We machine steel discs on CNC lathes, and an operator now loads each lathe by hand. We want to offer a gantry loader that carries blanks from a stock table to the chuck and brings the finished parts back.

1. Parts: steel discs of 120 mm diameter and 34 mm length, 3 kg. Blanks lie flat on the table. The chuck's axis is horizontal, and a blank must sit square against its stops.
2. Reach: 2,200 mm along and 1,100 mm up and down. The table top is 950 mm above the floor and the spindle axis 1,100 mm. The lathe is loaded through its open roof, 1,800 mm high.
3. The lathe may wait 6 s for a change, not counting its chuck.
4. Repeatability: 0.1 mm at the part.
5. Space: the only free floor is a patch 550 mm square between table and lathe. The lathe can't carry anything. The ceiling is at 4,200 mm.
6. Net mass: 280 kg, without the control cabinet, which stands apart.
7. Supply: 220 V, 50 Hz, 1,500 W, and air at 0.4 MPa.
8. Duty: one change a minute, 16 hours a day, 250 days a year, for ten years, in coolant mist and chips.
9. Safety: neither the lifting axis nor a part may drop if power or air fails. A loose part must not reach people who pass in front. A stop button is needed.
10. Volume and cost: 150 a year, at a factory cost of no more than 9,000 euros each without the cabinet.

The maker is a general machine builder with welding, machining, sheet metal, printing, assembly and painting. Outside suppliers offer castings, forgings, mouldings, extrusions, gears, circuit boards and automation components.

**Design reasoning**

**Six seconds at the lathe**

A single gripper would take the finished part back to the table before fetching a blank. At 2 m/s and 6 m/s², that adds two traverses of 1.4 s and four lifts of 0.9 s, 6.4 s in all. The head therefore carries two grippers.

Two chuck visits of 1.33 s, a half turn of 1 s, a descent of 0.95 s and a lift of 0.9 s make 5.5 s. At 1 m/s a lift takes 1.27 s and the change 6.2 s, which is too long. I choose 2 m/s for both axes, but 1.6 m/s on the way down.

**One post between table and lathe**

A portal on two legs would be stiffer, but its second leg has no floor. One column on a 450 mm square foot carries the beam, which overhangs both ways.

The arm slides through the carriage as one piece. A telescopic arm would be lower, but needs a second set of guides. The plain arm's top reaches 1,720 + 1,414 + 580 = 3,714 mm, and 3,764 mm at its hard stop, so the ceiling allows it.

**A wrist on a 45 degree axis**

The table needs a gripper that points down, the chuck one that points along the beam. Turning them about a cross axis would take three positions. About an axis inclined at 45 degrees, one half turn exchanges them, so a two-position air table is enough.

One blank out of balance asks 3 × 9.81 × 0.707 × 0.096 = 2.0 N m; the size 50 table gives 3.7 N m at 0.4 MPa. The head's blow at the end of a swing, an estimated 2.5 J, goes through a steel stop into outer absorbers of 9 J.

**Beam and column**

The beam is a 60 × 140 × 5 mm steel tube. I estimate 69 kg for carriage, arm, head and two blanks. At the far end they stand 898 mm beyond the beam's shoe, and the tube bends 677 × 898³ / (3 × 210,000 × 4.57 million) = 0.17 mm. An aluminium tube of this section would bend three times as much.

Both rails lie on the beam's front, 114 mm apart, with the rack between them. A rail on top would need a second ground face. The welded beam is stress relieved and straightened within 0.3 mm, and grinding takes 0.5 mm from the seats. A strip between lower rail and rack has both edges ground in the same clamping and lines up both.

The column is a 120 × 140 × 6 mm tube with two buttresses in the plane of the traverse. Ten years bring 2.4 million changes, so buttresses and gussets run out to 4 mm noses on the column's thin wall.

**Two equal drives**

Each axis has a 750 W servo, a 5:1 planetary reducer and a 20-tooth helical pinion of module 2. Its pitch radius is 21.2 mm, so 2 m/s takes 4,500 rpm. At 95% efficiency the rack gets 535 N rated and 1,603 N peak.

- Traverse: 69 × 6 = 414 N, before the rotor's share.
- Lift: 35 kg weighs 343 N, and starting upward takes 35 × 15.8 = 553 N, again before the rotor's share. The 4 N m brake holds 4 × 5 / 0.0212 = 943 N.

Size 20 rails guide both axes. With all 69 kg taken at the arm, 192 mm before the seats, each X rail sees 677 × 192 / 114 = 1,140 N from the overhang, besides its share of the weight, on two blocks.

Slotted flanges and draw screws set the tooth mesh. Hydraulic absorbers stand beyond the limit switches: 220 J for an estimated 165 J on X, 110 J for 103 J on Z.

**Holding a disc and seating it**

Each bought three-jaw gripper has a 63 mm bore. Air gives 1,081 N and its closing springs 430 N. With oiled friction of 0.1 and 50 N from the pusher, the safety in the lift is (151 − 50) / 47 = 2.1. An emergency stop brakes the descent at 10 m/s², which leaves (151 − 50) / 59 = 1.7. The C45 fingers are serrated.

A sprung star plate presses the blank against the chuck's stops through three pads on a 50 mm radius.

**Made without tooling**

The cost aim and 150 a year rule out dies and patterns. A mould for the electronics hood at, say, 8,000 euros would add 53 euros to each loader in the first year, so the hood is printed in PA12. The frame is sawn tube, sawn bar and laser-cut plate of S235, welded. Guards are folded 1.5 mm DC01. Carriage plate, Z carrier, wrist plate, wrist wedge and gripper block are milled from 6061-T6, where dowels need true faces. The arm is a sawn length of 90 × 90 mm slotted 6063-T6 profile, whose slots take the rail and rack screws.

Motors, reducers, racks, pinions, rails, grippers and rotary table are bought.

**Guards**

A trough 345 mm deep runs along the beam, and a cage hangs from it over the table. Holes of 46 mm would stop a 120 mm disc but let a hand through, and ISO 13857 asks for 850 mm behind them. The trough's front is therefore plain sheet, as the carriage's cover runs 75 mm behind it. The cage and the trough's ends have 30 mm holes, which show the work and ask for 120 mm; the open fingers pass 127 mm behind the cage's front.

Between trough and lathe 197 mm would be open. Two plain panels 180 mm high, welded under the trough's front, leave 17.5 mm over the lathe's roof. Fully raised, a blank passes 23 mm over the trough's floor, or 18 mm with the pusher relaxed.

**Cables, air and oil**

Six differently coded sockets under a terminal box take the cabinet's cables. Two motor cables, two encoder cables, the signal cable and the air hose rise along the column and cross to the carriage in an energy chain of 75 mm radius. A smaller chain takes six air tubes and a sensor lead to the arm.

A gasketed hood covers the carriage's I/O board. One lubricator feeds a felt pinion on each axis.

**Building and servicing it**

The column is anchored first, then the beam is screwed and dowelled on. Rails, racks and stops follow, then the carriage. Both drives and the arm with its carrier are built on the bench. Wrist, cables and guards come last.

The Z drive comes out backward through a notch in the carriage plate, 94 mm high for a 90 mm reducer, while the arm rests on its stop.

**Check against the brief**

1. Part and payload: 3 kg met by the grip calculation. Square seating is to be tested.
2. Reach: met, 2,200 × 1,100 mm. The horizontal gripper comes down to 1,071 mm, the underside of a blank in the other one to 924 mm, the trough's underside is at 1,997 mm and that of its panels at 1,817 mm.
3. Waiting time: 5.5 s calculated; to be tested.
4. Repeatability: to be tested. With a 5 mm column wall the frame would sway at an estimated 6.3 Hz along the beam and 4.3 Hz across it. A 0.5 s chuck stroke would leave about 0.2 mm of swing, which at a guessed 2% damping takes 0.9 s to halve, too long to wait for at two visits. A jerk-limited stroke of four whole periods, 4 / 6.3 = 0.63 s, cancels its own swing, so both strokes into the chuck last that long. The 6 mm wall is 17% stiffer and raises the sway by 8% at most, so the strokes are set to four periods of the sway measured on the loader; the test must show whether that is enough.
5. Space: met, with a 450 mm foot and 3,764 mm of height.
6. Mass: missed. The estimate is 339 kg; the steel frame is the price of one post. Will the buyer accept that, plus the changes below?
7. Supply: voltage and air pressure met; power to be tested. A lift takes 553 × 2 = 1.1 kW as it reaches full speed, before rotor and losses. With the rotor, the 103 J at 2 m/s stand for 51.5 kg, and the motor gives (343 + 51.5 × 6) × 2 / 0.95 = 1.37 kW. Its losses and the 24 V supply's 60 W may bring that peak over 1,500 W. They must be worked out, and if they do, the lift must accelerate more gently near full speed.
8. Duty: to be tested. With a 5 mm column wall the stress range at the weld noses would be an estimated 63 to 74 MPa. Handbooks allow such weld ends about 70 MPa over two million cycles, which makes 70 × (2 / 2.4)^(1/3) = 66 MPa over 2.4 million. The 6 mm wall raises the section modulus from 95,700 to 112,000 mm³ and brings 54 to 63 MPa. That margin is thin, so strain gauges on the first column must confirm it. Rails and racks are open to chips; brushes on the carriage must sweep them. The guide blocks end 2 mm inside the carriage plate's edges, so holders that reach beyond them must be worked out. The lives of rails, drives, chains and air units aren't shown yet: ten years bring over 10,000 km on each axis and 4.8 million half turns. They must be calculated from the makers' ratings, and the makers must confirm the sealing against coolant.
9. Safety:
   - Arm: the brake holds it, with 943 N against a weight of 343 N.
   - Part: the grippers' double-solenoid valves stay as they are if power fails, and pilot-operated non-return valves keep the grip if the air supply fails. They belong on the grippers' own ports, but aren't in the model yet, so their room in the swing is to be checked. At the valve bank they would leave a blank to the springs if a gripper's tube bursts; the springs need friction of (29 + 50) / 430 = 0.18, and at an oiled 0.1 the blank would drop. How long the valves hold is to be tested.
   - People: missed. Trough, panels and cage stop a disc, but the front is open from the cage's lower edge, at 1,525 mm, down to the table, and beside the cage over the free patch. No floor is free for a fence. The cage must reach the table, with an interlocked door and a floor over the free patch by the column. The carriage's cover stands above the trough's rim, so a higher rim must keep fingers off it. As the cover comes off over that rim, the two must be worked out together.
   - Stop button: met. The one on the terminal box is behind the column, out of reach from the front, so a second one in series sits on the cage's front, 1,549 mm above the floor.
10. Cost: not costed. Equal drives, bought units and untooled pieces serve it. Volume: these processes suit 150 a year.

Two more margins are thin. If the arm passed the lower end of its range at 2 m/s without drive braking, it would fall 65 mm to its stop, and its weight would add 343 × 0.065 = 22 J to the 103 J, which is more than its absorber's 110 J. The Z drive is therefore limited to 1.6 m/s on the way down, which brings 103 × 0.64 + 22 = 88 J; the descent takes 0.95 s. When the raised head swivels, an open finger passes the cover by an estimated 3.7 mm, and parts longer than about 45 mm don't pass the trough safely. The tolerances of cover and wrist must be added up against that gap, and the cover's lower edge raised if they use it up.

Open points, not in the model that follows:

- Release waits for the cage's lower part, the trough's rim, the brushes, the grippers' non-return valves and the buyer's answers on mass and on the lathe's hatch, which must open clear of the panels.
- It also waits for the tests and sums named above and for the costing.

design.py (build123d, millimetres) builds the pieces and their assembly, and ends with product, the parts list, where each made piece names the folder of its shop programs. Its other words: bodies: what moves as one, the first standing still; joins: how the copies of a body hold; joints: a tree, each at 0 in the pose drawn; stops: copies that meet at the end of a range; loops: pins that close a linkage; couples: gears, screws, belts and cables; springs: their two ends; cables: drawn only; order: each copy with the way it comes from, and how far; show: about six seconds of the product at work; stands: false if it is held, hung or bolted down; mounted: what a wall, door or bench holds; along: threaded on before the wire is fixed; yearly: how many are made in a year; spec: the ratings, loads, sizes and flows of such a product; drives: what moves each axis; tools: tool points with their payload; tolerances: datums, sizes and fits that matter, by piece. Part 1 of 4:

FILE: design.py
"""Gantry loader for a CNC lathe: 2,200 mm of traverse, 1,100 mm of lift, a swivelling twin gripper for 3 kg."""
import math
from functools import cache
from typing import NamedTuple

from build123d import *


# x runs along the beam and is 0 at its near end; y is 0 on the front of the guards; z is 0 on the floor.
NEAR, FAR, BACK, FRONT, UP, DOWN = (1, 0, 0), (-1, 0, 0), (0, 1, 0), (0, -1, 0), (0, 0, 1), (0, 0, -1)
ON, UNDER, CORNER = (Align.CENTER, Align.CENTER, Align.MIN), (Align.CENTER, Align.CENTER, Align.MAX), Align.MIN
CUT = Mode.SUBTRACT
AXES, HANDS = "XZ", "AB"

# ---------------------------------------------------------------- sizes
X_RANGE, Z_RANGE, SWIVEL_RANGE = (-2100, 100), (-520, 580), (0, 180)  # fully raised, the head swivels between the cover's edge and the trough's floor
Z_OVERTRAVEL = (65, 50)  # from the ends of the range to the hard stops, down and up
PAYLOAD_KG, AXIS_SPEED, CHUCK_STROKE, CHUCK_SECONDS = 3, 2000, 50, (0.63, 0.5)  # into the chuck, and out
BLANK_D = 120  # 3 kg of steel is then 34 thick, and passes 23 over the trough's floor

# Metric screws
PITCH = {3: 0.5, 4: 0.7, 5: 0.8, 6: 1, 8: 1.25, 10: 1.5, 12: 1.75, 16: 2}
CORE = {3: 2.5, 4: 3.3, 5: 4.2, 6: 5, 8: 6.8, 10: 8.5, 12: 10.2, 16: 14}
CLEAR = {3: 3.4, 4: 4.5, 5: 5.5, 6: 6.6, 8: 9, 10: 10.5, 12: 13.5, 16: 18}
HEAD = {3: 5.5, 4: 7, 5: 8.5, 6: 10, 8: 13, 10: 16, 12: 18}
COUNTERBORE = {4: 8, 5: 9.5, 6: 11, 8: 14, 10: 18}
SOCKET = {3: 2.5, 4: 3, 5: 4, 6: 5, 8: 6, 10: 8, 12: 10}
DOWEL_PRESS, DOWEL_SLIP = 0.02, 0.03  # a dowel is pressed into one piece and slides into the other
CLINCH = {4: (5.4, 7.9, 2), 5: (6.4, 8.7, 2), 6: (8.7, 11, 4)}  # hole, body, height


class Absorber(NamedTuple):
    """A hydraulic shock absorber, threaded all along. The nose of its body is the hard stop."""
    d: int
    pitch: float
    length: int
    stroke: int
    joules: int
    nut: tuple  # across flats, height


# At full speed with two blanks the carriage brings 165 J, the arm 103 J, the swivel 2.5 J
X_ABSORBER, Z_ABSORBER, SWIVEL_ABSORBER = Absorber(25, 1.5, 100, 25, 220, (30, 8)), Absorber(20, 1.5, 95, 25, 110, (24, 6)), Absorber(12, 1, 66, 10, 9, (14, 4))

# Sheet
SHEET, SHEET_R = 1.5, 2
STRAP, STRAP_R = 3, 3
BRACKET_T, BRACKET_R = 5, 5

# Beam
BEAM_L, BEAM_H, BEAM_Z, SEAT_Y = 3000, 140, 2266, 392
TUBE_D, TUBE_WALL, TUBE_R = 60, 5, 8
# Beam and column are stress relieved after welding, and straightened until their seats lie within 0.3. They are longer than the mill, so the seats are ground
PAD_STOCK, GRIND = 12, 0.5
PAD_T, UPPER_PAD_H, LOWER_PAD_H = PAD_STOCK - GRIND, 22, 60
DATUM_T, PLUG_WELD_D, PLUG_WELDS = 3, 8, (20, 155)  # the lower rail is pressed up against the datum strip, and the racks lie on it
BEAM_END_T, BEAM_END_W = 10, 70
TUBE_L, TUBE_Y, BEAM_TOP = BEAM_L - 2 * BEAM_END_T, SEAT_Y + PAD_T, BEAM_Z + BEAM_H
BEAM_Y, BEAM_BACK = TUBE_Y + TUBE_D / 2, TUBE_Y + TUBE_D
SHOE_L, SHOE_W, SHOE_STOCK, SHOE_X = 300, 84, 20, (-1560, -875)
SHOE_T, SHOE_BOLTS, SHOE_GAUGE, SHOE_PIN = SHOE_STOCK - GRIND, (30, 120), 54, 75
NUT_BAR_L, NUT_BAR_W, NUT_BAR_T = 44, 20, 12
STOP_W, STOP_H, STOP_L, STOP_PITCH, STOP_INSET, STOP_Z = 22, 46, 42, 30, 33, 2356
STOP_PIN_D, STOP_PIN_GRIP = 12, 18  # a hardened pin under each stop takes the blow

# Column
COLUMN_X, COLUMN_Y, COLUMN_W, COLUMN_D, COLUMN_WALL, COLUMN_R = -948, 455, 120, 140, 6, 10
FOOT_W, FOOT_T, ANCHOR_PITCH, LEVEL_PITCH = 450, 20, 380, 280
RIB_L, RIB_H, RIB_T, RIB_TOE = 135, 180, 8, 20
BUTTRESS_L, BUTTRESS_H, BUTTRESS_T = 160, 1230, 6  # the ribs in the plane of the traverse
SOFT_NOSE = 4  # buttresses and gussets run out to this on the column's wall, and the weld goes round it
HEAD_X, HEAD_W, HEAD_T, WELD_LAND = (-1720, -410), 106, 15, 10
HEAD_SEAT_PLAY, HEAD_SLOT = 12, (4, 12.3)  # round the shoes' ground seats, and the slot for the far dowel
HEAD_TOP = BEAM_Z - SHOE_T + GRIND
COLUMN_TOP = HEAD_TOP - HEAD_T
COLUMN_NEAR, COLUMN_FAR = COLUMN_X + COLUMN_W / 2, COLUMN_X - COLUMN_W / 2
COLUMN_FRONT, COLUMN_BACK = COLUMN_Y - COLUMN_D / 2, COLUMN_Y + COLUMN_D / 2
GUSSET_T, GUSSET_H, GUSSET_TOE, GUSSET_HOLE_Z = 8, 222, 32, 82
GUSSET_TAIL, GUSSET_TAIL_R = 60, 75  # each gusset's run-out down the column
LONG_GUSSET_HOLES, SHORT_GUSSET_HOLES = ((50, 72), (144, 50)), ((76, 72),)  # from the column, diameter

# Size 20 profile rails and blocks
RAIL_W, RAIL_H, RAIL_PITCH, RAIL_GRIP = 20, 17.5, 60, 9
BLOCK_W, BLOCK_L, BLOCK_BODY, BLOCK_H, BLOCK_GAP, BLOCK_HOLES = 44, 77.5, 50.5, 30, 4.6, (36, 32)
X_RAIL_L, X_RAIL_HOLES, X_RAIL_Z, X_BLOCK_X = 2990, 50, (2281, 2395), (-680, -336)
Z_RAIL_L, Z_RAIL_HOLES, Z_RAIL_Z = 1310, 22, 2379
BACK_RAIL_L, BACK_RAIL_HOLES, BACK_RAIL_Z = 1410, 24, 2427
SIDE_BLOCK_Z, BACK_BLOCK_Z = 2406, (2402, 2506)  # three blocks, each still on its rail at both hard stops

# Module 2 helical racks and pinions, hardened and ground
MODULE, PRESSURE_ANGLE, BACKLASH, TOOTH = 2, 20, 0.08, 20 / 3
HELIX = math.acos(math.pi * MODULE / TOOTH)  # 19.53 degrees, right hand on the racks
FACE_MODULE, FLANK_SLOPE = TOOTH / math.pi, math.tan(math.radians(PRESSURE_ANGLE)) / math.cos(HELIX)
RACK_W, RACK_PITCH_H, RACK_HOLE_H, RACK_HOLE_PITCH, RACK_PIN_D, RACK_PIN_END = 24, 22, 8, 125, 6, 32
RACK_END_GAP = 0.2  # each end is so much short, and a gauge rack sets the pitch across a joint
X_RACK_L, X_RACK_END, X_PITCH_Z = 980, -19, 2329
Z_RACK_L, Z_RACK_W, Z_RACK_PITCH_H, Z_RACK_TOP, RACK_PIN_L = 1300, 20, 18, 3100, 12
RACK_DROP, Z_RACK_DROP = RACK_PITCH_H - RACK_HOLE_H, Z_RACK_PITCH_H - RACK_HOLE_H
DATUM_Z = (X_RAIL_Z[0] + RAIL_W / 2, X_PITCH_Z - RACK_PITCH_H)
DATUM_W = DATUM_Z[1] - DATUM_Z[0]
PINION_TEETH, PINION_L, PINION_FACE, HUB_D, RECESS_D, BORE_L = 20, 43, 25, 34, 28, 36.5
PINION_R, HUB_L = FACE_MODULE * PINION_TEETH / 2, PINION_L - PINION_FACE
SHAFT_D, SHAFT_L, COLLAR_Z, KEY_W, KEY_L, KEYWAY_TO = 20, 36, 12, 6, 28, 12.8  # DIN 6885 key
WASHER_D, WASHER_T = 27, 4
FELT_TEETH, FELT_W, FELT_LIFT, FELT_BORE, X_FELT_X, Z_FELT_Z = 16, 20, 7, 10, -525, 2384
FELT_R = FACE_MODULE * FELT_TEETH / 2

# Drives: 750 W servo, 80 frame; planetary reducer, 90 frame
MOTOR_W, MOTOR_SPIGOT, MOTOR_PCD, MOTOR_SHAFT, MOTOR_FLANGE, ENCODER_L = 80, 70, 90, 19, 8, 32
X_MOTOR_L, Z_MOTOR_L, PLUG_H = 107, 140, 12
REDUCER_W, REDUCER_L, REDUCER_SPIGOT, REDUCER_PCD, RATIO, HUB_SLIT = 90, 100, 80, 100, 5, 1.5
MOTOR_RATED, MOTOR_PEAK, EFFICIENCY = 2.39, 7.16, 0.95
FLANGE_T, FLANGE_W, FLANGE_NOSE, FLANGE_SLOTS, MESH_PLAY = 10, 90, 61, (106, 72), 3
SLOT_WASHER = (6.4, 12, 1.6)  # ISO 7089: bore, outside, thickness
DRAW_W, DRAW_L, DRAW_GAP, DRAW_PITCH = 12, 42, 2.5, 28
X_DRIVE_X, Z_DRIVE_Z, PINION_WAY = -585, 2465, 58

# Carriage and cover
COVER_X, COVER_W, COVER_Y, COVER_Z, COVER_H, COVER_R = -508, 440, 75, 2192, 376, 50
COVER_SCREW_Z, COVER_GAP_X, COVER_GAP_Y = (2213, 2378, 2543), (-512, -312), 138  # gap in the top
PLATE_W, PLATE_H, PLATE_T, PLATE_Z = COVER_W - 2 * SHEET, 364, 16, 2378
PLATE_BACK = SEAT_Y - BLOCK_H
PLATE_Y = PLATE_BACK - PLATE_T
WINDOW_R, CABLE_WINDOW, CABLE_WINDOW_AT = 10, (70, 50), (-560, 2505)
DRIVE_NOTCH_X, DRIVE_NOTCH_H = -420, 94  # the Z drive and its screws come out through it, with the arm resting on its stop
LUG_L, LUG_W, LUG_T, LUG_Z, LUG_AXIS, LUG_HOLES = 52, 38, 39, 2352, 23, (32, 24)
LUG_REACH, X_NOSE_REACH = 201, 221  # from the carriage's middle

# Arm: 90 x 90 profile, slot 10
ARM_X, ARM_Y, ARM_Z, ARM_L, ARM_W, ARM_R = -407, 200, 1720, 1414, 90, 4
SLOT_AT, SLOT_W, SLOT_LIP, SLOT_ROOM, SLOT_SHOULDER, SLOT_DEPTH, ARM_WALL = 22.5, 10, 4, 20, 10, 15, 2.5
ARM_NEAR, ARM_FAR, ARM_FRONT, ARM_BACK = ARM_X + ARM_W / 2, ARM_X - ARM_W / 2, ARM_Y - ARM_W / 2, ARM_Y + ARM_W / 2
ARM_PORT_D, ARM_PORT_Z, ARM_STOP_Z = 17, 72, 3060
BAR_W, BAR_T, SLOT_NUT_L = 16, 6, 16
Z_PITCH_X = ARM_X + SLOT_AT + Z_RACK_DROP
Z_DRIVE_X = Z_PITCH_X + PINION_R

# Z carrier, cheek and buffer bars
CARRIER_X, CARRIER_Z, CARRIER_T, POST_W, SHORT_POST_H = (-504, -291), (2284, 2534), 16, 24, 108
CARRIER_Y = ARM_BACK + BLOCK_H
CARRIER_BACK, CARRIER_D = CARRIER_Y + CARRIER_T, PLATE_Y - CARRIER_Y
POST_X = (CARRIER_X[0] + POST_W / 2, CARRIER_X[1] - POST_W / 2)
KEY_WAY_D = 9  # way for the hex key to the draw screw
CHEEK_X, CHEEK_T, CHEEK_W, CHEEK_H = ARM_NEAR + BLOCK_H, 15, 125, 151
BUFFER_BAR_W, BUFFER_BAR_T, BUFFER_BAR_HOLES, BUFFER_BAR_Z, UP_STOP_X = 44, 28, (28, 31), (2434, 2378), -476
STRIKER_X, STRIKER_Y, STRIKER_R = (-488, -430), (225, 271), 8  # the end plate's tab, which meets the absorber that stops the arm on its way up

# Wrist
WRIST_T, WRIST_W, WRIST_HOLES = 12, 112, (66, 95)
WRIST_X, WRIST_Z, TILT = -461, 1591, 45
ROTARY_L, ROTARY_W, ROTARY_H, TABLE_D, TABLE_H, ROTARY_HOLES, TABLE_HOLES = 152, 80, 46, 75, 20, 100, 55  # size 50 rotary table
SWIVEL_TORQUE, SWIVEL_SECONDS = 3.7, 0.8
PILOT_D, PILOT_H, PILOT_DEPTH = 20, 2, 3
WEDGE_TOE, WEDGE_POCKET, WEDGE_POCKET_Z, WEDGE_THREADS = 6, (42, 40, 18), 30, (25, 17)  # the lower thread runs out through the near face
CUBE, CUBE_W, CUBE_BASE, CUBE_RIDGE = 42, 84, 5, 3  # gripper block
ROTARY_PIN, TABLE_PIN, GRIPPER_PIN, PIN_SLOT = 28, 26.5, 240, 1  # two radii, an angle, and the slots' free length: a dowel clocks each pilot
SWIVEL_STOP_W, SWIVEL_STOP_H, SWIVEL_STOP_T, SWIVEL_STOP_PITCH, SWIVEL_STOP_HOLES = 40, 46, 12, 24, (4, 17)
YOKE_W, YOKE_L, YOKE_H, YOKE_SCREWS, YOKE_PINS = 16, 116, 18, 60, 30  # carries the swivel's absorbers
GRIPPER_D, GRIPPER_L, GRIPPER_BORE, GRIPPER_ROD, GRIPPER_PCD, JAW_STROKE, AIR_MPA = 82, 52, 63, 12, 72, 7.5, 0.4
PISTON_TOP = 12 + JAW_STROKE
KEEP_SPRING_D, KEEP_SPRING_WIRE, KEEP_SPRING_R, KEEP_SPRING_L, KEEP_FORCE = 16, 2.3, 22, 22.5, 430  # three springs keep the jaws shut without air
JAW_W, JAW_R, JAW_Z, JAW_HOLES, WEDGE_PIN = 12, (19.5, 46), (32, 55), (26, 40), (19, 35)
TENON_W, TENON_H, TENON_SLOT = 4, 2, 4.06  # across each jaw: the grip presses the finger against its flank
FINGER_OPEN, FINGER_T, FINGER_BASE, FINGER_H, FINGER_R = 4, 9, 8, 29, 3.5
FINGER_FACE = BLANK_D / 2 + FINGER_OPEN
FINGER_BACK, SERRATION, SERRATION_Z = FINGER_FACE + FINGER_T, 0.7, [17 + 1.5 * k for k in range(7)]
PUSH_T, PUSH_ARM_W, PUSH_PIN_R, PUSH_LIFT, PUSH_STROKE, PUSH_PIN_D = 3, 12, 18, 13, 5, 5
PAD_D, PAD_H, PAD_STEM, PAD_R = 16, PUSH_LIFT - PUSH_STROKE, 8, 50
SPRING_D, SPRING_WIRE, SPRING_COILS, SPRING_FREE = 8, 0.7, 6, 24  # three give 35 N, and 50 N pressed

# Guards
MESH_PITCH, MESH_HOLE, TROUGH_HOLE_R, CAGE_HOLE_R = 70, 30, 10, 6  # the fingers pass 127 behind the cage's front, out of a hand's reach
TROUGH_H, TROUGH_D, TROUGH_END_MESH, TROUGH_END_PITCH = 270, 345, (4, 3), 80
NARROW_LIP, WIDE_LIP, LIP_HOLE = 22, 40, 29
TROUGH_TOP = BEAM_Z + SHEET
TROUGH_Z = TROUGH_TOP - TROUGH_H
FLOOR_X, FLOOR_LIP = (-2200, -1010), 30  # open over the cage and over the lathe's hatch
LATHE_PANEL_L, LATHE_PANEL_H = 994, 180  # two panels leave 17.5 over the lathe's roof
OUTRIGGER_W, OUTRIGGER_WALL, OUTRIGGER_R, OUTRIGGER_Y, OUTRIGGER_L = 40, 4, 6, 5, 450
SLEEVE_D, SLEEVE_WALL = 15, 3
HANGER_X, HANGER_W, HANGER_KNEE = -1680, 30, 2055
CAGE_L, CAGE_D, CAGE_H, CAGE_SIDE_H, CAGE_FIRST_HOLE = 1005, 465, 472, 410, 58
CAGE_MESH, CAGE_END_MESH, CAGE_BACK_MESH = (14, 6), (6, 6), (12, 6)
CAGE_Z, CAGE_STAY_Z = TROUGH_Z - CAGE_H, (1590, 1850)

# Energy chains, tray and switches
X_CHAIN_H, X_CHAIN_W, X_CHAIN_ROOM, X_CHAIN_R, X_CHAIN_LINK, X_CHAIN_SAG = 35, 75, 57, 75, 45, 18
X_CHAIN_Y, X_LOOP_X, X_CHAIN_ENDS = 518, -2008, (-1790, -705)
Z_CHAIN_H, Z_CHAIN_W, Z_CHAIN_ROOM, Z_CHAIN_R, Z_CHAIN_LINK = 25, 44, 34, 50, 22
Z_CHAIN_X, Z_LOOP_Z, Z_CHAIN_ENDS, Z_CHAIN_BOW = -481, 3060, (2564, 2660), ((177, 2880), (205, 3016))
TAB_L, TAB_T, TAB_HOLE, X_TAB_PITCH, Z_TAB_PITCH, SPARE_LINKS = 25, 4, 15, 50, 28, 4
TRAY_X, TRAY_Z, TRAY_W, TRAY_H, GUIDE_X, GUIDE_H = (-3130, -1060), 2345, 88, 30, -1870, 118
TRAY_ARM_X, TRAY_ARM_W, TRAY_ARM_H, TRAY_ARM_L = (-2930, -2350, X_CHAIN_ENDS[0] + TAB_HOLE, -1150), 40, 55, 98
SHELF_W, SHELF_H, SHELF_L = 70, 45, 196
SHELF_Z = TRAY_Z + SHEET + 2 * X_CHAIN_R
CHAIN_PLATE_W, CHAIN_PLATE_H, CHAIN_PLATE_T, CHAIN_PLATE_Z, CHAIN_PLATE_PITCH, SPARE_HOLE_X = 92, 68, 8, 2668, 40, -450
SWITCH_END, SWITCH_FOOT, SWITCH_LEG, SWITCH_H = 10, 26, 64, 52.5
# Low limit, high limit and home along the X and the Z bracket. A dog stays under its limit up to the hard stop, and never reaches the other one
SWITCH_AT, SWITCH_SCREWS = ((-85, 65, 85), (-42.5, 22.5, 42.5)), (120, 40)
SWITCH_L, SWITCH_TIP, SWITCH_GAP, X_SWITCH_X, Z_SWITCH_Z = 40, 24, 1.5, -520, 2499.5
DOG_L, DOG_PITCH, DOG_W, DOG_T, DOG_SINK = (140, 62), (100, 36), 16, 4, 9  # X and Z
DOG_LEAD = 8  # from a dog's edge to its limit switch at the end of the range

# Electrics and air
LAMP_Y, LAMP_Z, LAMP_REACH, LAMP_HOLES, LAMP_FOOT_T, LAMP_D = 424, 2361, 44, (46, 52), 8, 46
KNUCKLE_R, KNUCKLE_T, LAMP_STEPS = 21, 15, (48, 66, 128, 206)  # over the pivot: neck, base, lens, top
LENS_WALL, LENS_THREAD, LED_D, LED_H = 2, 6, 26, 66
BOX_X, BOX_Z, BOX_W, BOX_H, BOX_D, PANEL_HOLE = -897, 1280, 260, 300, 128, 22.5
FRONT_STOP, FRONT_STOP_GLAND_X = (-60, 0, CAGE_Z + 23), -828  # below the cage's holes; its cable leaves through the last hole of the cage's back
STRIP_Z = (1235, 1325)  # power, signals
GASKET_T, GASKET_W, LID_GAP, LID_SKIRT, LID_SPACER_D = 3, 17, 2, 16, 8  # the spacers let the foam be squeezed by a third
EARTH_D, EARTH_L, EARTH_LUG_T, EARTH_LUG_L = 5, 10, 0.8, 16
BOARD_X, BOARD_Z, BOARD_W, BOARD_H, BOARD_T, BOARD_HOLES, SPACER_H = -662, 2495, 110, 100, 1.6, (100, 90), 10
BOARD_PLUGS = {"J1": (40, 0), **{f"J{k + 2}": (15 * k - 38, -36) for k in range(6)}, "J8": (-26, 36), "J9": (12, 36)}
HOOD_W, HOOD_H, HOOD_WALL, HOOD_R, HOOD_SPACER_H, HOOD_GASKET_W, LEAD_GROMMET_D = 120, 110, 3, 5, 40, 5, 6  # seals the board in
HOOD_ROOF = BOARD_T + HOOD_SPACER_H + HOOD_WALL
GROMMET_D, GROMMET_Z = 9.5, 2310
VALVE_AT, OILER_AT, REGULATOR_Z = (-470, 2236), (-688, 2240), 1680
TUBE_LANES, LEAD_LANE, TUBE_LIFT, TUBE_CLIP_Z = (-10, -5, 0, 5, 10, 15), -15, 3, (1830, 2150, 2440)  # down the arm's far side
POWER_CLAMP_Y, POWER_PITCH, POWER_LIFT, CLAMP_Z = 505, 22, 10, (1480, 1800, 2120)
POWER_D, ENCODER_D, IO_D, LAMP_CABLE_D, AIR_D, TUBE_OD, LEAD_D = 10, 6, 9, 5, 8, 4, 3


class Socket(NamedTuple):
    """A panel connector under the terminal box. No two have the same shell and key, so that each plug fits only its own."""
    thread: int
    key: int  # degrees
    poles: int
    rating: str
    at: tuple  # x, and y from the column's back


SOCKETS = {
    "X power socket": Socket(25, 0, 4, "630 V 20 A", (-948, 35)),
    "Z power socket": Socket(25, 120, 6, "630 V 20 A", (-902, 35)),
    "IO socket": Socket(25, 240, 26, "60 V 4 A", (-935, 85)),
    "Safety socket": Socket(22, 0, 12, "60 V 4 A", (-806, 62)),
    "X encoder socket": Socket(16, 0, 8, "30 V 2 A", (-992, 35)),
    "Z encoder socket": Socket(16, 180, 12, "30 V 1.5 A", (-992, 85)),
}


# ---------------------------------------------------------------- places
def facing(origin, z, x=None):
    return Plane(origin=origin, x_dir=x, z_dir=z).location


def spots(way, xs, ys, zs):
    """A place that faces `way` at each x, y and z; each is a number or several."""
    xs, ys, zs = ([v] if isinstance(v, (int, float)) else list(v) for v in (xs, ys, zs))
    return [facing((x, y, z), way) for x in xs for y in ys for z in zs]


def pair(pitch, middle=0):
    return middle - pitch / 2, middle + pitch / 2


def spaced(count, pitch):
    return [(k - (count - 1) / 2) * pitch for k in range(count)]


def circle_of(count, diameter, start=0, z=0):
    return [Rot(Z=start + 360 * k / count) * Pos(diameter / 2, 0, z) for k in range(count)]


def on(frames, places):
    return [frame * place for frame in frames for place in places]


def rack_holes(length):
    """Screw holes along a rack, which runs from its origin toward -x."""
    return [x - length / 2 for x in spaced(round(length / RACK_HOLE_PITCH), RACK_HOLE_PITCH)]


def rack_pins(length):
    return [-RACK_PIN_END, RACK_PIN_END - length]


def meshed(wheel, rack, radius, lift):
    """Turns a wheel, whose x points at the rack and whose teeth begin `lift` along its z, until a tooth stands in a gap."""
    local = Plane(rack.inverse() * wheel * Pos(Z=lift))
    return wheel * Rot(Z=math.degrees(-math.remainder(local.origin.X - local.origin.Y * math.tan(HELIX), TOOTH) / radius) * local.y_dir.X)


def holder_holes(way, length, holes, pins=False):
    """The four screws of an absorber's holder, or the two dowels between them."""
    return spots(way, -length / 2 if pins else pair(holes[0], -length / 2), pair(holes[1]), 0)


FLIP = Rot(X=180)
ARM_SLOTS_X, ARM_SLOTS_Y = pair(2 * SLOT_AT, ARM_X), pair(2 * SLOT_AT, ARM_Y)
# A drive's z points to its pinion, its x to the rack; X first, then Z
DRIVES = [facing((X_DRIVE_X, PLATE_Y - FLANGE_T, X_PITCH_Z + PINION_R), BACK, DOWN), facing((Z_DRIVE_X, CARRIER_BACK + FLANGE_T, Z_DRIVE_Z), FRONT, FAR)]
REDUCERS = [drive * Rot(Z=turn) for drive, turn in zip(DRIVES, (0, 180))]
MOTORS = [drive * Pos(Z=-REDUCER_L) * Rot(Z=turn) for drive, turn in zip(DRIVES, (180, 90))]
X_RACKS = [Pos(X_RACK_END - k * X_RACK_L, SEAT_Y - RACK_W / 2, X_PITCH_Z) for k in range(3)]
Z_RACK = facing((Z_PITCH_X, ARM_BACK + Z_RACK_W / 2, Z_RACK_TOP), NEAR, UP)
OUTPUTS = [meshed(drive, rack, PINION_R, COLLAR_Z + HUB_L) for drive, rack in zip(DRIVES, (X_RACKS[0], Z_RACK))]
FELT_AXLES = [facing((X_FELT_X, PLATE_BACK, X_PITCH_Z + FELT_R), BACK, DOWN), facing((Z_PITCH_X + FELT_R, CARRIER_Y, Z_FELT_Z), FRONT, FAR)]
Z_RAILS = [facing((ARM_NEAR, ARM_SLOTS_Y[0], Z_RAIL_Z), NEAR, UP), facing((ARM_SLOTS_X[0], ARM_BACK, BACK_RAIL_Z), BACK, UP)]
# The wrist's z is the swivel axis; both gripper axes meet it at the origin
WRIST = Pos(WRIST_X, ARM_Y, WRIST_Z) * Rot(Y=180 + TILT)
ROTARY = WRIST * Pos(Z=-CUBE_BASE - TABLE_H - ROTARY_H)
GRIPPERS = [WRIST * Rot(Z=turn) * Rot(Y=-TILT) * Pos(Z=CUBE) * Rot(Z=30) for turn in (0, 180)]
JAWS = on(GRIPPERS, circle_of(3, 0))
PUSH_PINS = on(GRIPPERS, circle_of(3, 2 * PUSH_PIN_R, 60, GRIPPER_L))
SWIVEL_STOP = WRIST * facing((0, -CUBE_W / 2, 0), FRONT, NEAR)
YOKE = ROTARY * Pos((ROTARY_L - YOKE_W) / 2, 0, ROTARY_H)
SWIVEL_ABSORBER_SEATS = on([YOKE], spots(NEAR, YOKE_W / 2, pair(CUBE_W + SWIVEL_STOP_T), YOKE_H / 2))
SWITCH_STANDOFF = SWITCH_TIP + SWITCH_GAP + DOG_T
SWITCH_BRACKETS = [facing((X_SWITCH_X, PLATE_BACK, BEAM_TOP + SWITCH_STANDOFF), BACK, NEAR), facing((ARM_FAR - SWITCH_STANDOFF, CARRIER_Y, Z_SWITCH_Z), FRONT, DOWN)]
DOG_AT = [[at + side * (DOG_LEAD + length / 2) for at, side in zip(limits, (-1, 1))] for limits, length in zip(SWITCH_AT, DOG_L)]
X_DOGS = [Pos(X_SWITCH_X + travel + at, PLATE_BACK + SWITCH_H, BEAM_TOP) for travel, at in zip(X_RANGE, DOG_AT[0])]
Z_DOGS = [facing((ARM_FAR, ARM_SLOTS_Y[1], Z_SWITCH_Z - travel - at), FAR, UP) for travel, at in zip(Z_RANGE, DOG_AT[1])]
# A holder's z stands on its seat, and its x points at the stop; of the buffer bars, the one that stops the arm on its way down is first
LUGS = [facing((COVER_X + side * LUG_REACH, PLATE_BACK, LUG_Z), BACK, (side, 0, 0)) for side in (-1, 1)]
BUFFER_BARS = [facing((CHEEK_X, ARM_SLOTS_Y[1], BUFFER_BAR_Z[0]), FAR, UP), facing((UP_STOP_X, CARRIER_Y, BUFFER_BAR_Z[1]), FRONT, DOWN)]
X_ABSORBER_SEATS, Z_ABSORBER_SEATS = on(LUGS, [facing((0, 0, LUG_AXIS), NEAR, BACK)]), on(BUFFER_BARS, [facing((0, 0, BUFFER_BAR_T / 2), NEAR, BACK)])
Z_NOSES = (ARM_STOP_Z - STOP_H / 2 + Z_RANGE[0] - Z_OVERTRAVEL[0], ARM_Z + Z_RANGE[1] + Z_OVERTRAVEL[1])
X_STOPS = [facing((x, TUBE_Y, STOP_Z), FRONT, UP) for x in (STOP_INSET - BEAM_L, -STOP_INSET)]
ARM_STOP = facing((ARM_NEAR, ARM_SLOTS_Y[1], ARM_STOP_Z), NEAR, UP)
OUTRIGGER_X = (SHEET + OUTRIGGER_W / 2 - BEAM_L, -SHEET - OUTRIGGER_W / 2)
TROUGH = facing((-BEAM_L / 2, 0, TROUGH_Z + TROUGH_H / 2), BACK, FAR)
HEAD_FRONT = BEAM_Y - HEAD_W / 2
FLOOR_SCREW_Z = TROUGH_Z + SHEET + FLOOR_LIP - 12
CAGE_SCREW_X = [x - CAGE_L / 2 for x in spaced(5, 220)]
BOX = facing((BOX_X, COLUMN_BACK, BOX_Z), BACK, FAR)
BOX_BOTTOM, BOX_TOP = pair(BOX_H, BOX_Z)
LID_HOLES = (spaced(3, BOX_W / 2 - 20), pair(BOX_H - 26))
POWER_GLAND_X, POWER_GLAND_Y = (-872, -842), (COLUMN_BACK + 62, COLUMN_BACK + 70)
SIGNAL_X, SIGNAL_Y = [COLUMN_X + x for x in spaced(4, 28)], COLUMN_BACK + 20
BOARD = facing((BOARD_X, PLATE_Y - SPACER_H, BOARD_Z), FRONT, NEAR)
AIR_GLAND = (COLUMN_FAR + 28, COLUMN_BACK + 65, BOX_TOP)
EARTH_STUDS = [BOX * Pos(-70, -60, 0), BOX * Pos(-70, -90, BOX_D + LID_GAP + SHEET) * FLIP]

AT = {
    "Foot plate": [Pos(COLUMN_X, COLUMN_Y, 0)],
    "Foot rib": [Pos(COLUMN_X, COLUMN_Y, FOOT_T) * Rot(Z=turn) * Pos(COLUMN_D / 2, RIB_T / 2) * Rot(X=90) for turn in (90, 270)],
    "Buttress": [Pos(COLUMN_X, COLUMN_Y, FOOT_T) * Rot(Z=turn) * Pos(COLUMN_W / 2, BUTTRESS_T / 2) * Rot(X=90) for turn in (0, 180)],
    "Column": [Pos(COLUMN_X, COLUMN_Y, FOOT_T)],
    "Head plate": [Pos(COLUMN_X, BEAM_Y, COLUMN_TOP)],
    "Long gusset": [facing((COLUMN_FAR, BEAM_Y - GUSSET_T / 2, COLUMN_TOP), BACK, FAR)],
    "Short gusset": [facing((COLUMN_NEAR, BEAM_Y + GUSSET_T / 2, COLUMN_TOP), FRONT, NEAR)],
    "Beam tube": [Pos(-BEAM_L / 2, BEAM_Y, BEAM_Z + BEAM_H / 2)],
    "Upper pad": [facing((-BEAM_L / 2, TUBE_Y, BEAM_TOP - UPPER_PAD_H / 2), FRONT, NEAR)],
    "Lower pad": [facing((-BEAM_L / 2, TUBE_Y, BEAM_Z + LOWER_PAD_H / 2), FRONT, NEAR)],
    "Datum strip": [facing((-BEAM_L / 2, TUBE_Y - PAD_STOCK, sum(DATUM_Z) / 2), FRONT, NEAR)],
    "Beam end plate": [facing((x, BEAM_BACK - BEAM_END_W / 2, BEAM_Z + BEAM_H / 2), NEAR, BACK) for x in (-BEAM_END_T, -BEAM_L)],
    "Beam shoe": [Pos(x, BEAM_Y, BEAM_Z) * Rot(Z=turn) * FLIP for x, turn in zip(SHOE_X, (180, 0))],
    "Nut bar": [facing((x, BEAM_Y, BEAM_Z + TUBE_WALL), DOWN, BACK) for x in OUTRIGGER_X],
    "Stop nut bar": on(X_STOPS, [Pos(Z=-TUBE_WALL)]),
    "X rail": [facing((-BEAM_L / 2, SEAT_Y, z), FRONT, NEAR) for z in X_RAIL_Z],
    "X guide block": [facing((x, SEAT_Y, z), FRONT, nipple) for x, nipple in zip(X_BLOCK_X, (FAR, NEAR)) for z in X_RAIL_Z],
    "X rack": X_RACKS,
    "Stop block": [*X_STOPS, ARM_STOP],
    "Carriage plate": [facing((COVER_X, PLATE_BACK, PLATE_Z), FRONT, NEAR)],
    "Buffer lug": LUGS,
    "X shock absorber": on(X_ABSORBER_SEATS, [Pos(Z=X_NOSE_REACH - LUG_REACH)]),
    "X absorber nut": X_ABSORBER_SEATS,
    "Reducer flange": DRIVES,
    "Draw block": on(DRIVES, [Pos(FLANGE_NOSE + DRAW_GAP + DRAW_W / 2, 0, FLANGE_T) * FLIP]),
    "Reducer case": REDUCERS,
    "Reducer input": REDUCERS,
    "Reducer output": OUTPUTS,
    "Pinion key": on(OUTPUTS, [Pos(SHAFT_D / 2 - 3.5, 0, COLLAR_Z + SHAFT_L / 2) * Rot(Y=90)]),
    "Pinion": on(OUTPUTS, [Pos(Z=COLLAR_Z)]),
    "Pinion end cap": on(OUTPUTS, [Pos(Z=COLLAR_Z + BORE_L)]),
    "X motor stator": MOTORS[:1], "X motor rotor": MOTORS[:1],
    "Z motor stator": MOTORS[1:], "Z motor rotor": MOTORS[1:],
    "Felt pinion axle": FELT_AXLES,
    "Felt pinion": [meshed(axle, rack, FELT_R, FELT_LIFT) * Pos(Z=FELT_LIFT) for axle, rack in zip(FELT_AXLES, (X_RACKS[0], Z_RACK))],
    "Z carrier": [facing((CARRIER_X[1], CARRIER_Y, CARRIER_Z[0]), BACK, FAR)],
    "Carrier cheek": [facing((CHEEK_X, CARRIER_Y - CHEEK_W, CARRIER_Z[0]), NEAR, BACK)],
    "Buffer bar": BUFFER_BARS,
    "Z shock absorber": [seat * Pos(Z=abs(nose - z)) for seat, nose, z in zip(Z_ABSORBER_SEATS, Z_NOSES, BUFFER_BAR_Z)],
    "Z absorber nut": Z_ABSORBER_SEATS,
    "Z guide block": [Z_RAILS[0] * Pos(X=SIDE_BLOCK_Z - Z_RAIL_Z)],
    "Z back guide block": [Z_RAILS[1] * Pos(X=z - BACK_RAIL_Z) * Rot(Z=nipple) for z, nipple in zip(BACK_BLOCK_Z, (180, 0))],
    "Cover": [Pos(COVER_X, COVER_Y, COVER_Z)],
    "Cover top": [Pos(COVER_X, COVER_Y, COVER_Z + COVER_H - SHEET)],
    "Arm": [Pos(ARM_X, ARM_Y, ARM_Z)],
    "Z rail": Z_RAILS[:1], "Z back rail": Z_RAILS[1:],
    "Rail slot bar": [Z_RAILS[0] * Pos(Z=-SLOT_LIP)], "Back rail slot bar": [Z_RAILS[1] * Pos(Z=-SLOT_LIP)],
    "Z rack": [Z_RACK],
    "Z rack pin": on([Z_RACK], spots(BACK, rack_pins(Z_RACK_L), Z_RACK_W / 2, -Z_RACK_DROP)),
    "Rack slot bar": [facing((ARM_SLOTS_X[1], ARM_BACK - SLOT_LIP, Z_RACK_TOP - Z_RACK_L / 2), BACK, UP)],
    "Arm end plate": [Pos(ARM_X, ARM_Y, ARM_Z) * FLIP],
    "Wrist plate": [Pos(ARM_X, ARM_Y, ARM_Z - 2 * WRIST_T)],
    "Wrist wedge": [Pos(ARM_X, ARM_Y, ARM_Z - 2 * WRIST_T)],
    "Rotary body": [ROTARY],
    "Rotary table": [ROTARY],
    "Gripper block": [WRIST],
    "Swivel stop": [SWIVEL_STOP],
    "Absorber yoke": [YOKE],
    "Swivel shock absorber": on(SWIVEL_ABSORBER_SEATS, [Pos(Z=(SWIVEL_STOP_W - ROTARY_L) / 2) * FLIP]),
    "Swivel absorber nut": SWIVEL_ABSORBER_SEATS,
    "Gripper body": GRIPPERS,
    "Gripper piston": GRIPPERS,
    "Gripper spring": on(GRIPPERS, circle_of(3, 2 * KEEP_SPRING_R, 60, PISTON_TOP)),
    "Gripper jaw": JAWS,
    "Finger": on(JAWS, [Pos(Z=JAW_Z[1])]),
    "Push plate": on(GRIPPERS, [Pos(Z=GRIPPER_L + PUSH_LIFT) * Rot(Z=60)]),
    "Push pad": on(GRIPPERS, [Pos(Z=GRIPPER_L + PUSH_LIFT) * FLIP, *circle_of(3, 2 * PAD_R, 60, GRIPPER_L + PUSH_LIFT + PUSH_T)]),
    "Push spring": PUSH_PINS,
    "Shoulder screw": PUSH_PINS,
    "Near trough front": [TROUGH], "Far trough front": [TROUGH],
    "Trough end": [facing((0, 0, TROUGH_Z + TROUGH_H / 2), FAR, BACK), facing((-BEAM_L, 0, TROUGH_Z + TROUGH_H / 2), NEAR, BACK)],
    "Trough floor": [Pos(sum(FLOOR_X) / 2, 0, TROUGH_Z + SHEET)],
    "Lathe panel": [facing((FLOOR_X[1] - (k + 0.5) * LATHE_PANEL_L, 0, TROUGH_Z - LATHE_PANEL_H / 2), BACK, FAR) for k in (0, 1)],
    "Outrigger": [Pos(x, OUTRIGGER_Y, BEAM_Z - OUTRIGGER_W / 2) for x in OUTRIGGER_X],
    "Trough hanger": [Pos(HANGER_X, HEAD_FRONT, HEAD_TOP)],
    "Cage front": [facing((0, 0, CAGE_Z + CAGE_H / 2), BACK, FAR)],
    "Cage end": [facing((0, CAGE_D / 2, CAGE_Z + CAGE_H / 2), FAR, FRONT)],
    "Cage back": [facing((0, CAGE_D, CAGE_Z + CAGE_H / 2), FRONT, FAR)],
    "Cage side": [facing((-CAGE_L, 0, CAGE_Z + CAGE_SIDE_H / 2), NEAR, BACK)],
    "Chain tray": [Pos(TRAY_X[0], X_CHAIN_Y, TRAY_Z)],
    "Chain guide": [Pos(GUIDE_X, X_CHAIN_Y, TRAY_Z)],
    "Tray bracket": [Pos(x, BEAM_BACK, TRAY_Z) for x in TRAY_ARM_X],
    "Chain shelf": [Pos(X_CHAIN_ENDS[1] + TAB_HOLE, PLATE_BACK, SHELF_Z)],
    "X energy chain": [facing((X_LOOP_X, X_CHAIN_Y, TRAY_Z + SHEET + X_CHAIN_H / 2 + X_CHAIN_R), FRONT, NEAR)],
    "Z energy chain": [facing((Z_CHAIN_X, PLATE_Y - Z_CHAIN_H / 2 - Z_CHAIN_R, Z_LOOP_Z), NEAR, BACK)],
    "Chain plate": [facing((Z_CHAIN_X + (CHAIN_PLATE_W - Z_CHAIN_W) / 2, ARM_FRONT, CHAIN_PLATE_Z), FRONT, NEAR)],
    "X switch bracket": SWITCH_BRACKETS[:1], "Z switch bracket": SWITCH_BRACKETS[1:],
    "Proximity switch": [bracket * at for bracket, xs in zip(SWITCH_BRACKETS, SWITCH_AT) for at in spots(BACK, xs, SWITCH_TIP, SWITCH_H)],
    "Switch nut": [bracket * at for bracket, xs in zip(SWITCH_BRACKETS, SWITCH_AT) for at in spots(BACK, xs, STRAP, SWITCH_H) + spots(FRONT, xs, 0, SWITCH_H)],
    "X switch dog": X_DOGS, "Z switch dog": Z_DOGS,
    "Lamp foot": [facing((0, LAMP_Y, LAMP_Z), NEAR, BACK)],
    "Lamp body": [Pos(LAMP_REACH, LAMP_Y, LAMP_Z)],
    "Lamp lens": [Pos(LAMP_REACH, LAMP_Y, LAMP_Z)],
    "Terminal box": [BOX],
    "Terminal box side": [BOX * facing((x, 0, 0), way, UP) for x, way in zip(pair(BOX_W), (NEAR, FAR))],
    "Lid gasket": [BOX * Pos(Z=BOX_D)],
    "Terminal box lid": [BOX * Pos(Z=BOX_D + LID_GAP + SHEET) * Rot(Y=180)],
    "Earth stud": EARTH_STUDS,
    "Earth lug": on(EARTH_STUDS, [Pos(Z=SHEET)]),
    "Earth nut": on(EARTH_STUDS, [Pos(Z=SHEET + EARTH_LUG_T)]),
    "Tube clip": [facing((ARM_FAR, ARM_SLOTS_Y[0], z), FAR, BACK) for z in TUBE_CLIP_Z],
    "Terminal strip": [facing((COLUMN_X, COLUMN_BACK + SHEET, z), BACK, FAR) for z in STRIP_Z],
    "Stop button": [BOX * Pos(-60, 80, BOX_D + LID_GAP + SHEET), *spots(FRONT, *FRONT_STOP)],
    **{name: spots(DOWN, socket.at[0], COLUMN_BACK + socket.at[1], BOX_BOTTOM) for name, socket in SOCKETS.items()},
    "Cable gland": [*(facing((x, y, BOX_BOTTOM), DOWN) for x, y in zip(POWER_GLAND_X, POWER_GLAND_Y)), *spots(UP, SIGNAL_X, SIGNAL_Y, BOX_TOP), facing(AIR_GLAND, UP),
                    *spots(UP, FRONT_STOP_GLAND_X, COLUMN_BACK + 30, BOX_TOP)],
    "Grommet": spots(BACK, SIGNAL_X[3], BEAM_BACK, GROMMET_Z),
    "Power cable clamp": [facing((COLUMN_NEAR, POWER_CLAMP_Y, z), NEAR, BACK) for z in CLAMP_Z],
    "Signal cable clamp": [facing((COLUMN_X, COLUMN_BACK, z), BACK, NEAR) for z in CLAMP_Z[1:]],
    "IO board": [BOARD],
    "Board hood": [BOARD * Pos(Z=LID_GAP - SPACER_H)],
    "Hood gasket": [BOARD * Pos(Z=-SPACER_H)],
    "Hood spacer": on([BOARD], spots(UP, pair(BOARD_HOLES[0]), pair(BOARD_HOLES[1]), BOARD_T)),
    "Hood gland": [BOARD * Pos(*BOARD_PLUGS[ref], HOOD_ROOF) for ref in ("J1", "J9")],
    "Hood grommet": [BOARD * Pos(*BOARD_PLUGS[f"J{k}"], HOOD_ROOF) for k in range(2, 9)],
    "Board spacer": spots(FRONT, pair(BOARD_HOLES[0], BOARD_X), PLATE_Y, pair(BOARD_HOLES[1], BOARD_Z)),
    "Valve bank": [facing((VALVE_AT[0], PLATE_Y, VALVE_AT[1]), FRONT, NEAR)],
    "Lubricator": [facing((OILER_AT[0], PLATE_Y, OILER_AT[1]), FRONT, NEAR)],
    "Filter regulator": [facing((COLUMN_FAR, COLUMN_Y, REGULATOR_Z), FAR, FRONT)],
    "Cage clinch nut": spots(DOWN, CAGE_SCREW_X, LIP_HOLE, TROUGH_Z - SHEET),
    "Floor clinch nut": spots(FRONT, HANGER_X, TROUGH_D - SHEET, FLOOR_SCREW_Z),
    "Lid clinch nut": on([BOX], spots(DOWN, *LID_HOLES, BOX_D - SHEET)),
    "Slot nut M6": [*on([ARM_STOP], [Pos(x, 0, -SLOT_LIP) for x in pair(STOP_PITCH)]),
                    *(facing((ARM_SLOTS_X[0], ARM_FRONT + SLOT_LIP, z), FRONT, UP) for z in pair(CHAIN_PLATE_PITCH, CHAIN_PLATE_Z))],
    "Slot nut M4": on(Z_DOGS, [Pos(x, 0, -SLOT_LIP) for x in pair(DOG_PITCH[1])]),
}
AT["Gland nut"] = on(AT["Cable gland"] + AT["X encoder socket"] + AT["Z encoder socket"], [Pos(Z=-SHEET) * FLIP])
AT["Hood gland nut"] = on(AT["Hood gland"], [Pos(Z=-HOOD_WALL) * FLIP])
AT["Socket nut"] = on(AT["X power socket"] + AT["Z power socket"] + AT["IO socket"], [Pos(Z=-SHEET) * FLIP])
AT["Panel nut"] = on(AT["Safety socket"] + AT["Stop button"], [Pos(Z=-SHEET) * FLIP])


class Fixing(NamedTuple):
    """A set of like screws or dowels. A mouth is where one enters its thread, z toward the head; the head bears `grip` above it."""
    standard: str
    d: int
    length: int
    grip: float
    mouths: list


CAP, BUTTON, SUNK, BOLT, DOWEL, HARD_DOWEL = "ISO4762", "ISO7380", "ISO10642", "ISO4017", "ISO2338", "hardened dowel pin ISO 8734"
PINS = (DOWEL, HARD_DOWEL)
BLOCK_TAPS = spots(UP, pair(BLOCK_HOLES[0]), pair(BLOCK_HOLES[1]), BLOCK_H)
REDUCER_TAPS, MOTOR_TAPS = circle_of(4, REDUCER_PCD, 45), on(circle_of(4, MOTOR_PCD, 45, -REDUCER_L), [FLIP])
HUB_TAP = spots(BACK, 13.5, -HUB_SLIT / 2, 14 - REDUCER_L)
TABLE_TAPS, JAW_TAPS = spots(UP, 0, pair(TABLE_HOLES), ROTARY_H + TABLE_H), spots(UP, JAW_HOLES, 0, JAW_Z[1])
GRIPPER_HOLES = circle_of(3, GRIPPER_PCD, 80)
FIX = {
    "Levelling screw": Fixing(BOLT, 16, 40, 20, spots(UP, pair(ANCHOR_PITCH, COLUMN_X), pair(LEVEL_PITCH, COLUMN_Y), FOOT_T)),
    "Beam screw": Fixing(CAP, 12, 30, HEAD_T - GRIND, on(AT["Beam shoe"], spots(UP, SHOE_BOLTS, pair(SHOE_GAUGE), SHOE_T))),
    "Beam dowel": Fixing(DOWEL, 12, 30, HEAD_T - GRIND, on(AT["Beam shoe"], spots(UP, SHOE_PIN, SHOE_GAUGE / 2, SHOE_T))),
    "X rail screw": Fixing(CAP, 5, 16, RAIL_GRIP, on(AT["X rail"], spots(UP, spaced(X_RAIL_HOLES, RAIL_PITCH), 0, 0))),
    "X rack screw": Fixing(CAP, 6, 25, 17, on(X_RACKS, spots(FRONT, rack_holes(X_RACK_L), RACK_W / 2, -RACK_DROP))),
    "X stop screw": Fixing(CAP, 6, 50, 35, on(X_STOPS, spots(UP, pair(STOP_PITCH), 0, 0))),
    "X stop pin": Fixing(HARD_DOWEL, STOP_PIN_D, 35, STOP_PIN_GRIP, X_STOPS),
    "X block screw": Fixing(CAP, 5, 16, 11, on(AT["X guide block"], BLOCK_TAPS)),
    "Lug screw": Fixing(CAP, 6, 16, 9, on(LUGS, holder_holes(DOWN, LUG_L, LUG_HOLES))),
    "Lug dowel": Fixing(DOWEL, 6, 20, 12, on(LUGS, holder_holes(DOWN, LUG_L, LUG_HOLES, pins=True))),
    "Reducer screw, thread lock": Fixing(CAP, 6, 12, 3.5, on(DRIVES, REDUCER_TAPS)),
    "Hub screw": Fixing(CAP, 5, 16, 6, on(REDUCERS, HUB_TAP)),
    "Motor screw": Fixing(CAP, 6, 20, MOTOR_FLANGE, on(DRIVES, MOTOR_TAPS)),
    "Pinion screw, thread lock": Fixing(CAP, 6, 16, WASHER_T + BORE_L - SHAFT_L, on(OUTPUTS, [Pos(Z=COLLAR_Z + SHAFT_L)])),
    "Flange screw": Fixing(CAP, 6, 25, FLANGE_T + SLOT_WASHER[2], on(DRIVES, spots(DOWN, pair(FLANGE_SLOTS[0]), pair(FLANGE_SLOTS[1]), FLANGE_T))),
    "Draw block screw": Fixing(CAP, 5, 20, DRAW_W, on(AT["Draw block"], spots(UP, 0, pair(DRAW_PITCH), 0))),
    "Draw screw": Fixing(CAP, 5, 25, DRAW_GAP + DRAW_W, on(DRIVES, spots(NEAR, FLANGE_NOSE, 0, FLANGE_T / 2))),
    "Carrier screw": Fixing(CAP, 8, 70, 56, spots(FRONT, POST_X[0], PLATE_Y, (2304, 2450, 2518)) + spots(FRONT, POST_X[1], PLATE_Y, (2314, 2362))),
    "Carrier dowel": Fixing(DOWEL, 6, 20, 9, spots(FRONT, POST_X[0], PLATE_Y, 2489) + spots(FRONT, POST_X[1], PLATE_Y, 2338)),
    "Back block screw": Fixing(CAP, 5, 16, 11, on(AT["Z back guide block"], BLOCK_TAPS)),
    "Side block screw": Fixing(CAP, 5, 16, 11, on(AT["Z guide block"], BLOCK_TAPS)),
    "Cheek screw": Fixing(CAP, 6, 30, CARRIER_T, spots(BACK, CHEEK_X + CHEEK_T / 2, CARRIER_Y, (2312, 2360, 2408))),
    "Cheek dowel": Fixing(DOWEL, 6, 26, CARRIER_T, spots(BACK, CHEEK_X + CHEEK_T / 2, CARRIER_Y, (2336, 2384))),
    "Buffer bar screw": Fixing(CAP, 5, 35, 22, on(BUFFER_BARS, holder_holes(UP, BUFFER_BAR_W, BUFFER_BAR_HOLES))),
    "Buffer bar dowel": Fixing(DOWEL, 6, 26, 14, on(BUFFER_BARS, holder_holes(UP, BUFFER_BAR_W, BUFFER_BAR_HOLES, pins=True))),
    "Z rail screw": Fixing(CAP, 5, 20, RAIL_GRIP + SLOT_LIP, [rail * at for rail, count in zip(Z_RAILS, (Z_RAIL_HOLES, BACK_RAIL_HOLES)) for at in spots(UP, spaced(count, RAIL_PITCH), 0, -SLOT_LIP)]),
    "Z rack screw": Fixing(CAP, 6, 25, 13 + SLOT_LIP, on([Z_RACK], spots(FRONT, rack_holes(Z_RACK_L), Z_RACK_W / 2 + SLOT_LIP, -Z_RACK_DROP))),
    "Arm stop screw": Fixing(CAP, 6, 45, 35 + SLOT_LIP, AT["Slot nut M6"][:2]),
    "Arm stop pin": Fixing(HARD_DOWEL, STOP_PIN_D, 50, STOP_PIN_GRIP, [ARM_STOP]),
    "End plate screw, thread lock": Fixing(CAP, 8, 25, 3.5, spots(DOWN, ARM_SLOTS_X, ARM_SLOTS_Y, ARM_Z)),
    "Wrist screw, thread lock": Fixing(CAP, 6, 16, 5, spots(DOWN, pair(WRIST_HOLES[0], ARM_X), pair(WRIST_HOLES[1], ARM_Y), ARM_Z - WRIST_T)),
    "Wrist dowel": Fixing(DOWEL, 6, 20, 10, spots(DOWN, ARM_X, pair(WRIST_HOLES[1], ARM_Y), ARM_Z - WRIST_T)),
    "Wedge screw, thread lock": Fixing(CAP, 6, 16, 5, on(AT["Wrist wedge"], spots(UP, (-12, 33), pair(58), 0))),

    "Wedge dowel": Fixing(DOWEL, 6, 20, 10, on(AT["Wrist wedge"], spots(UP, 12, pair(58), 0))),
    "Rotary screw": Fixing(CAP, 10, 50, 35.5, on([ROTARY], spots(UP, pair(ROTARY_HOLES), 0, 0))),
    "Rotary dowel": Fixing(DOWEL, 5, 12, 4, [ROTARY * Rot(Z=90) * Pos(X=ROTARY_PIN)]),
    "Yoke screw, thread lock": Fixing(CAP, 6, 20, 11.5, on([YOKE], spots(UP, 0, pair(YOKE_SCREWS), 0))),
    "Yoke dowel": Fixing(DOWEL, 5, 16, 10, on([YOKE], spots(UP, 0, pair(YOKE_PINS), 0))),
    "Table screw": Fixing(CAP, 8, 30, 21, on([ROTARY], TABLE_TAPS)),
    "Table dowel": Fixing(DOWEL, 5, 12, 4, [WRIST * Pos(TABLE_PIN, 0, -CUBE_BASE) * FLIP]),
    "Swivel stop screw, thread lock": Fixing(CAP, 6, 16, 5.5, on([SWIVEL_STOP], spots(UP, pair(SWIVEL_STOP_PITCH), SWIVEL_STOP_HOLES[0], 0))),
    "Swivel stop dowel": Fixing(DOWEL, 5, 16, 9, on([SWIVEL_STOP], spots(UP, pair(SWIVEL_STOP_PITCH), SWIVEL_STOP_HOLES[1], 0))),
    "Gripper screw": Fixing(CAP, 4, 50, 42, on(GRIPPERS, GRIPPER_HOLES)),
    "Gripper dowel": Fixing(DOWEL, 4, 10, 4, on(GRIPPERS, circle_of(1, GRIPPER_PCD, GRIPPER_PIN))),
    "Finger screw": Fixing(CAP, 4, 10, 4, on(JAWS, JAW_TAPS)),
    "Cover screw": Fixing(BUTTON, 5, 10, SHEET, [at for way, x in zip((FAR, NEAR), pair(PLATE_W, COVER_X)) for at in spots(way, x, PLATE_Y + PLATE_T / 2, COVER_SCREW_Z)]),
    "Outrigger screw": Fixing(CAP, 8, 55, OUTRIGGER_W, spots(DOWN, OUTRIGGER_X, BEAM_Y, BEAM_Z)),
    "Trough screw": Fixing(BUTTON, 4, 8, SHEET, spots(UP, OUTRIGGER_X, 14, BEAM_Z)),
    "Hanger screw": Fixing(BUTTON, 5, 10, STRAP, spots(FRONT, pair(14, HANGER_X), HEAD_FRONT, HEAD_TOP - HEAD_T / 2)),
    "Floor screw": Fixing(BUTTON, 5, 8, STRAP, spots(BACK, HANGER_X, TROUGH_D, FLOOR_SCREW_Z)),
    "Cage screw": Fixing(CAP, 6, 10, SHEET, spots(UP, CAGE_SCREW_X, LIP_HOLE, TROUGH_Z)),
    "Cage stay screw": Fixing(BUTTON, 5, 8, SHEET, spots(FRONT, LIP_HOLE - CAGE_L, COLUMN_FRONT, CAGE_STAY_Z) + spots(NEAR, COLUMN_NEAR, CAGE_D - LIP_HOLE, CAGE_STAY_Z)),
    "Tray screw": Fixing(BUTTON, 5, 12, BRACKET_T, on(AT["Tray bracket"], spots(BACK, 0, 0, (-26, -46)))),
    "Shelf screw, thread lock": Fixing(CAP, 6, 16, BRACKET_T, on(AT["Chain shelf"], spots(BACK, pair(32), 0, -28))),
    "X chain screw": Fixing(BUTTON, 5, 12, TAB_T, [at for x, z in zip(X_CHAIN_ENDS, (TRAY_Z + SHEET, SHELF_Z)) for at in spots(UP, x + TAB_HOLE, pair(X_TAB_PITCH, X_CHAIN_Y), z)]),
    "Z chain screw": Fixing(BUTTON, 5, 12, TAB_T, [at for way, y, z in zip((FRONT, BACK), (PLATE_Y, ARM_FRONT), Z_CHAIN_ENDS) for at in spots(way, pair(Z_TAB_PITCH, Z_CHAIN_X), y, z - TAB_HOLE)]),
    "Chain plate screw": Fixing(CAP, 6, 20, CHAIN_PLATE_T + SLOT_LIP, AT["Slot nut M6"][2:]),
    "Switch bracket screw, thread lock": Fixing(BUTTON, 5, 12, STRAP, [bracket * at for bracket, pitch in zip(SWITCH_BRACKETS, SWITCH_SCREWS) for at in spots(UP, pair(pitch), 17, 0)]),
    "X dog screw": Fixing(SUNK, 4, 10, DOG_T, on(X_DOGS, spots(UP, pair(DOG_PITCH[0]), 0, 0))),
    "Z dog screw": Fixing(SUNK, 4, 16, DOG_T + SLOT_LIP, AT["Slot nut M4"]),
    "Lamp screw": Fixing(CAP, 4, 16, LAMP_FOOT_T, on(AT["Lamp foot"], spots(UP, pair(LAMP_HOLES[0]), pair(LAMP_HOLES[1]), 0))),
    "Box screw": Fixing(BUTTON, 5, 8, SHEET, spots(BACK, pair(70, COLUMN_X), COLUMN_BACK, pair(200, BOX_Z))),
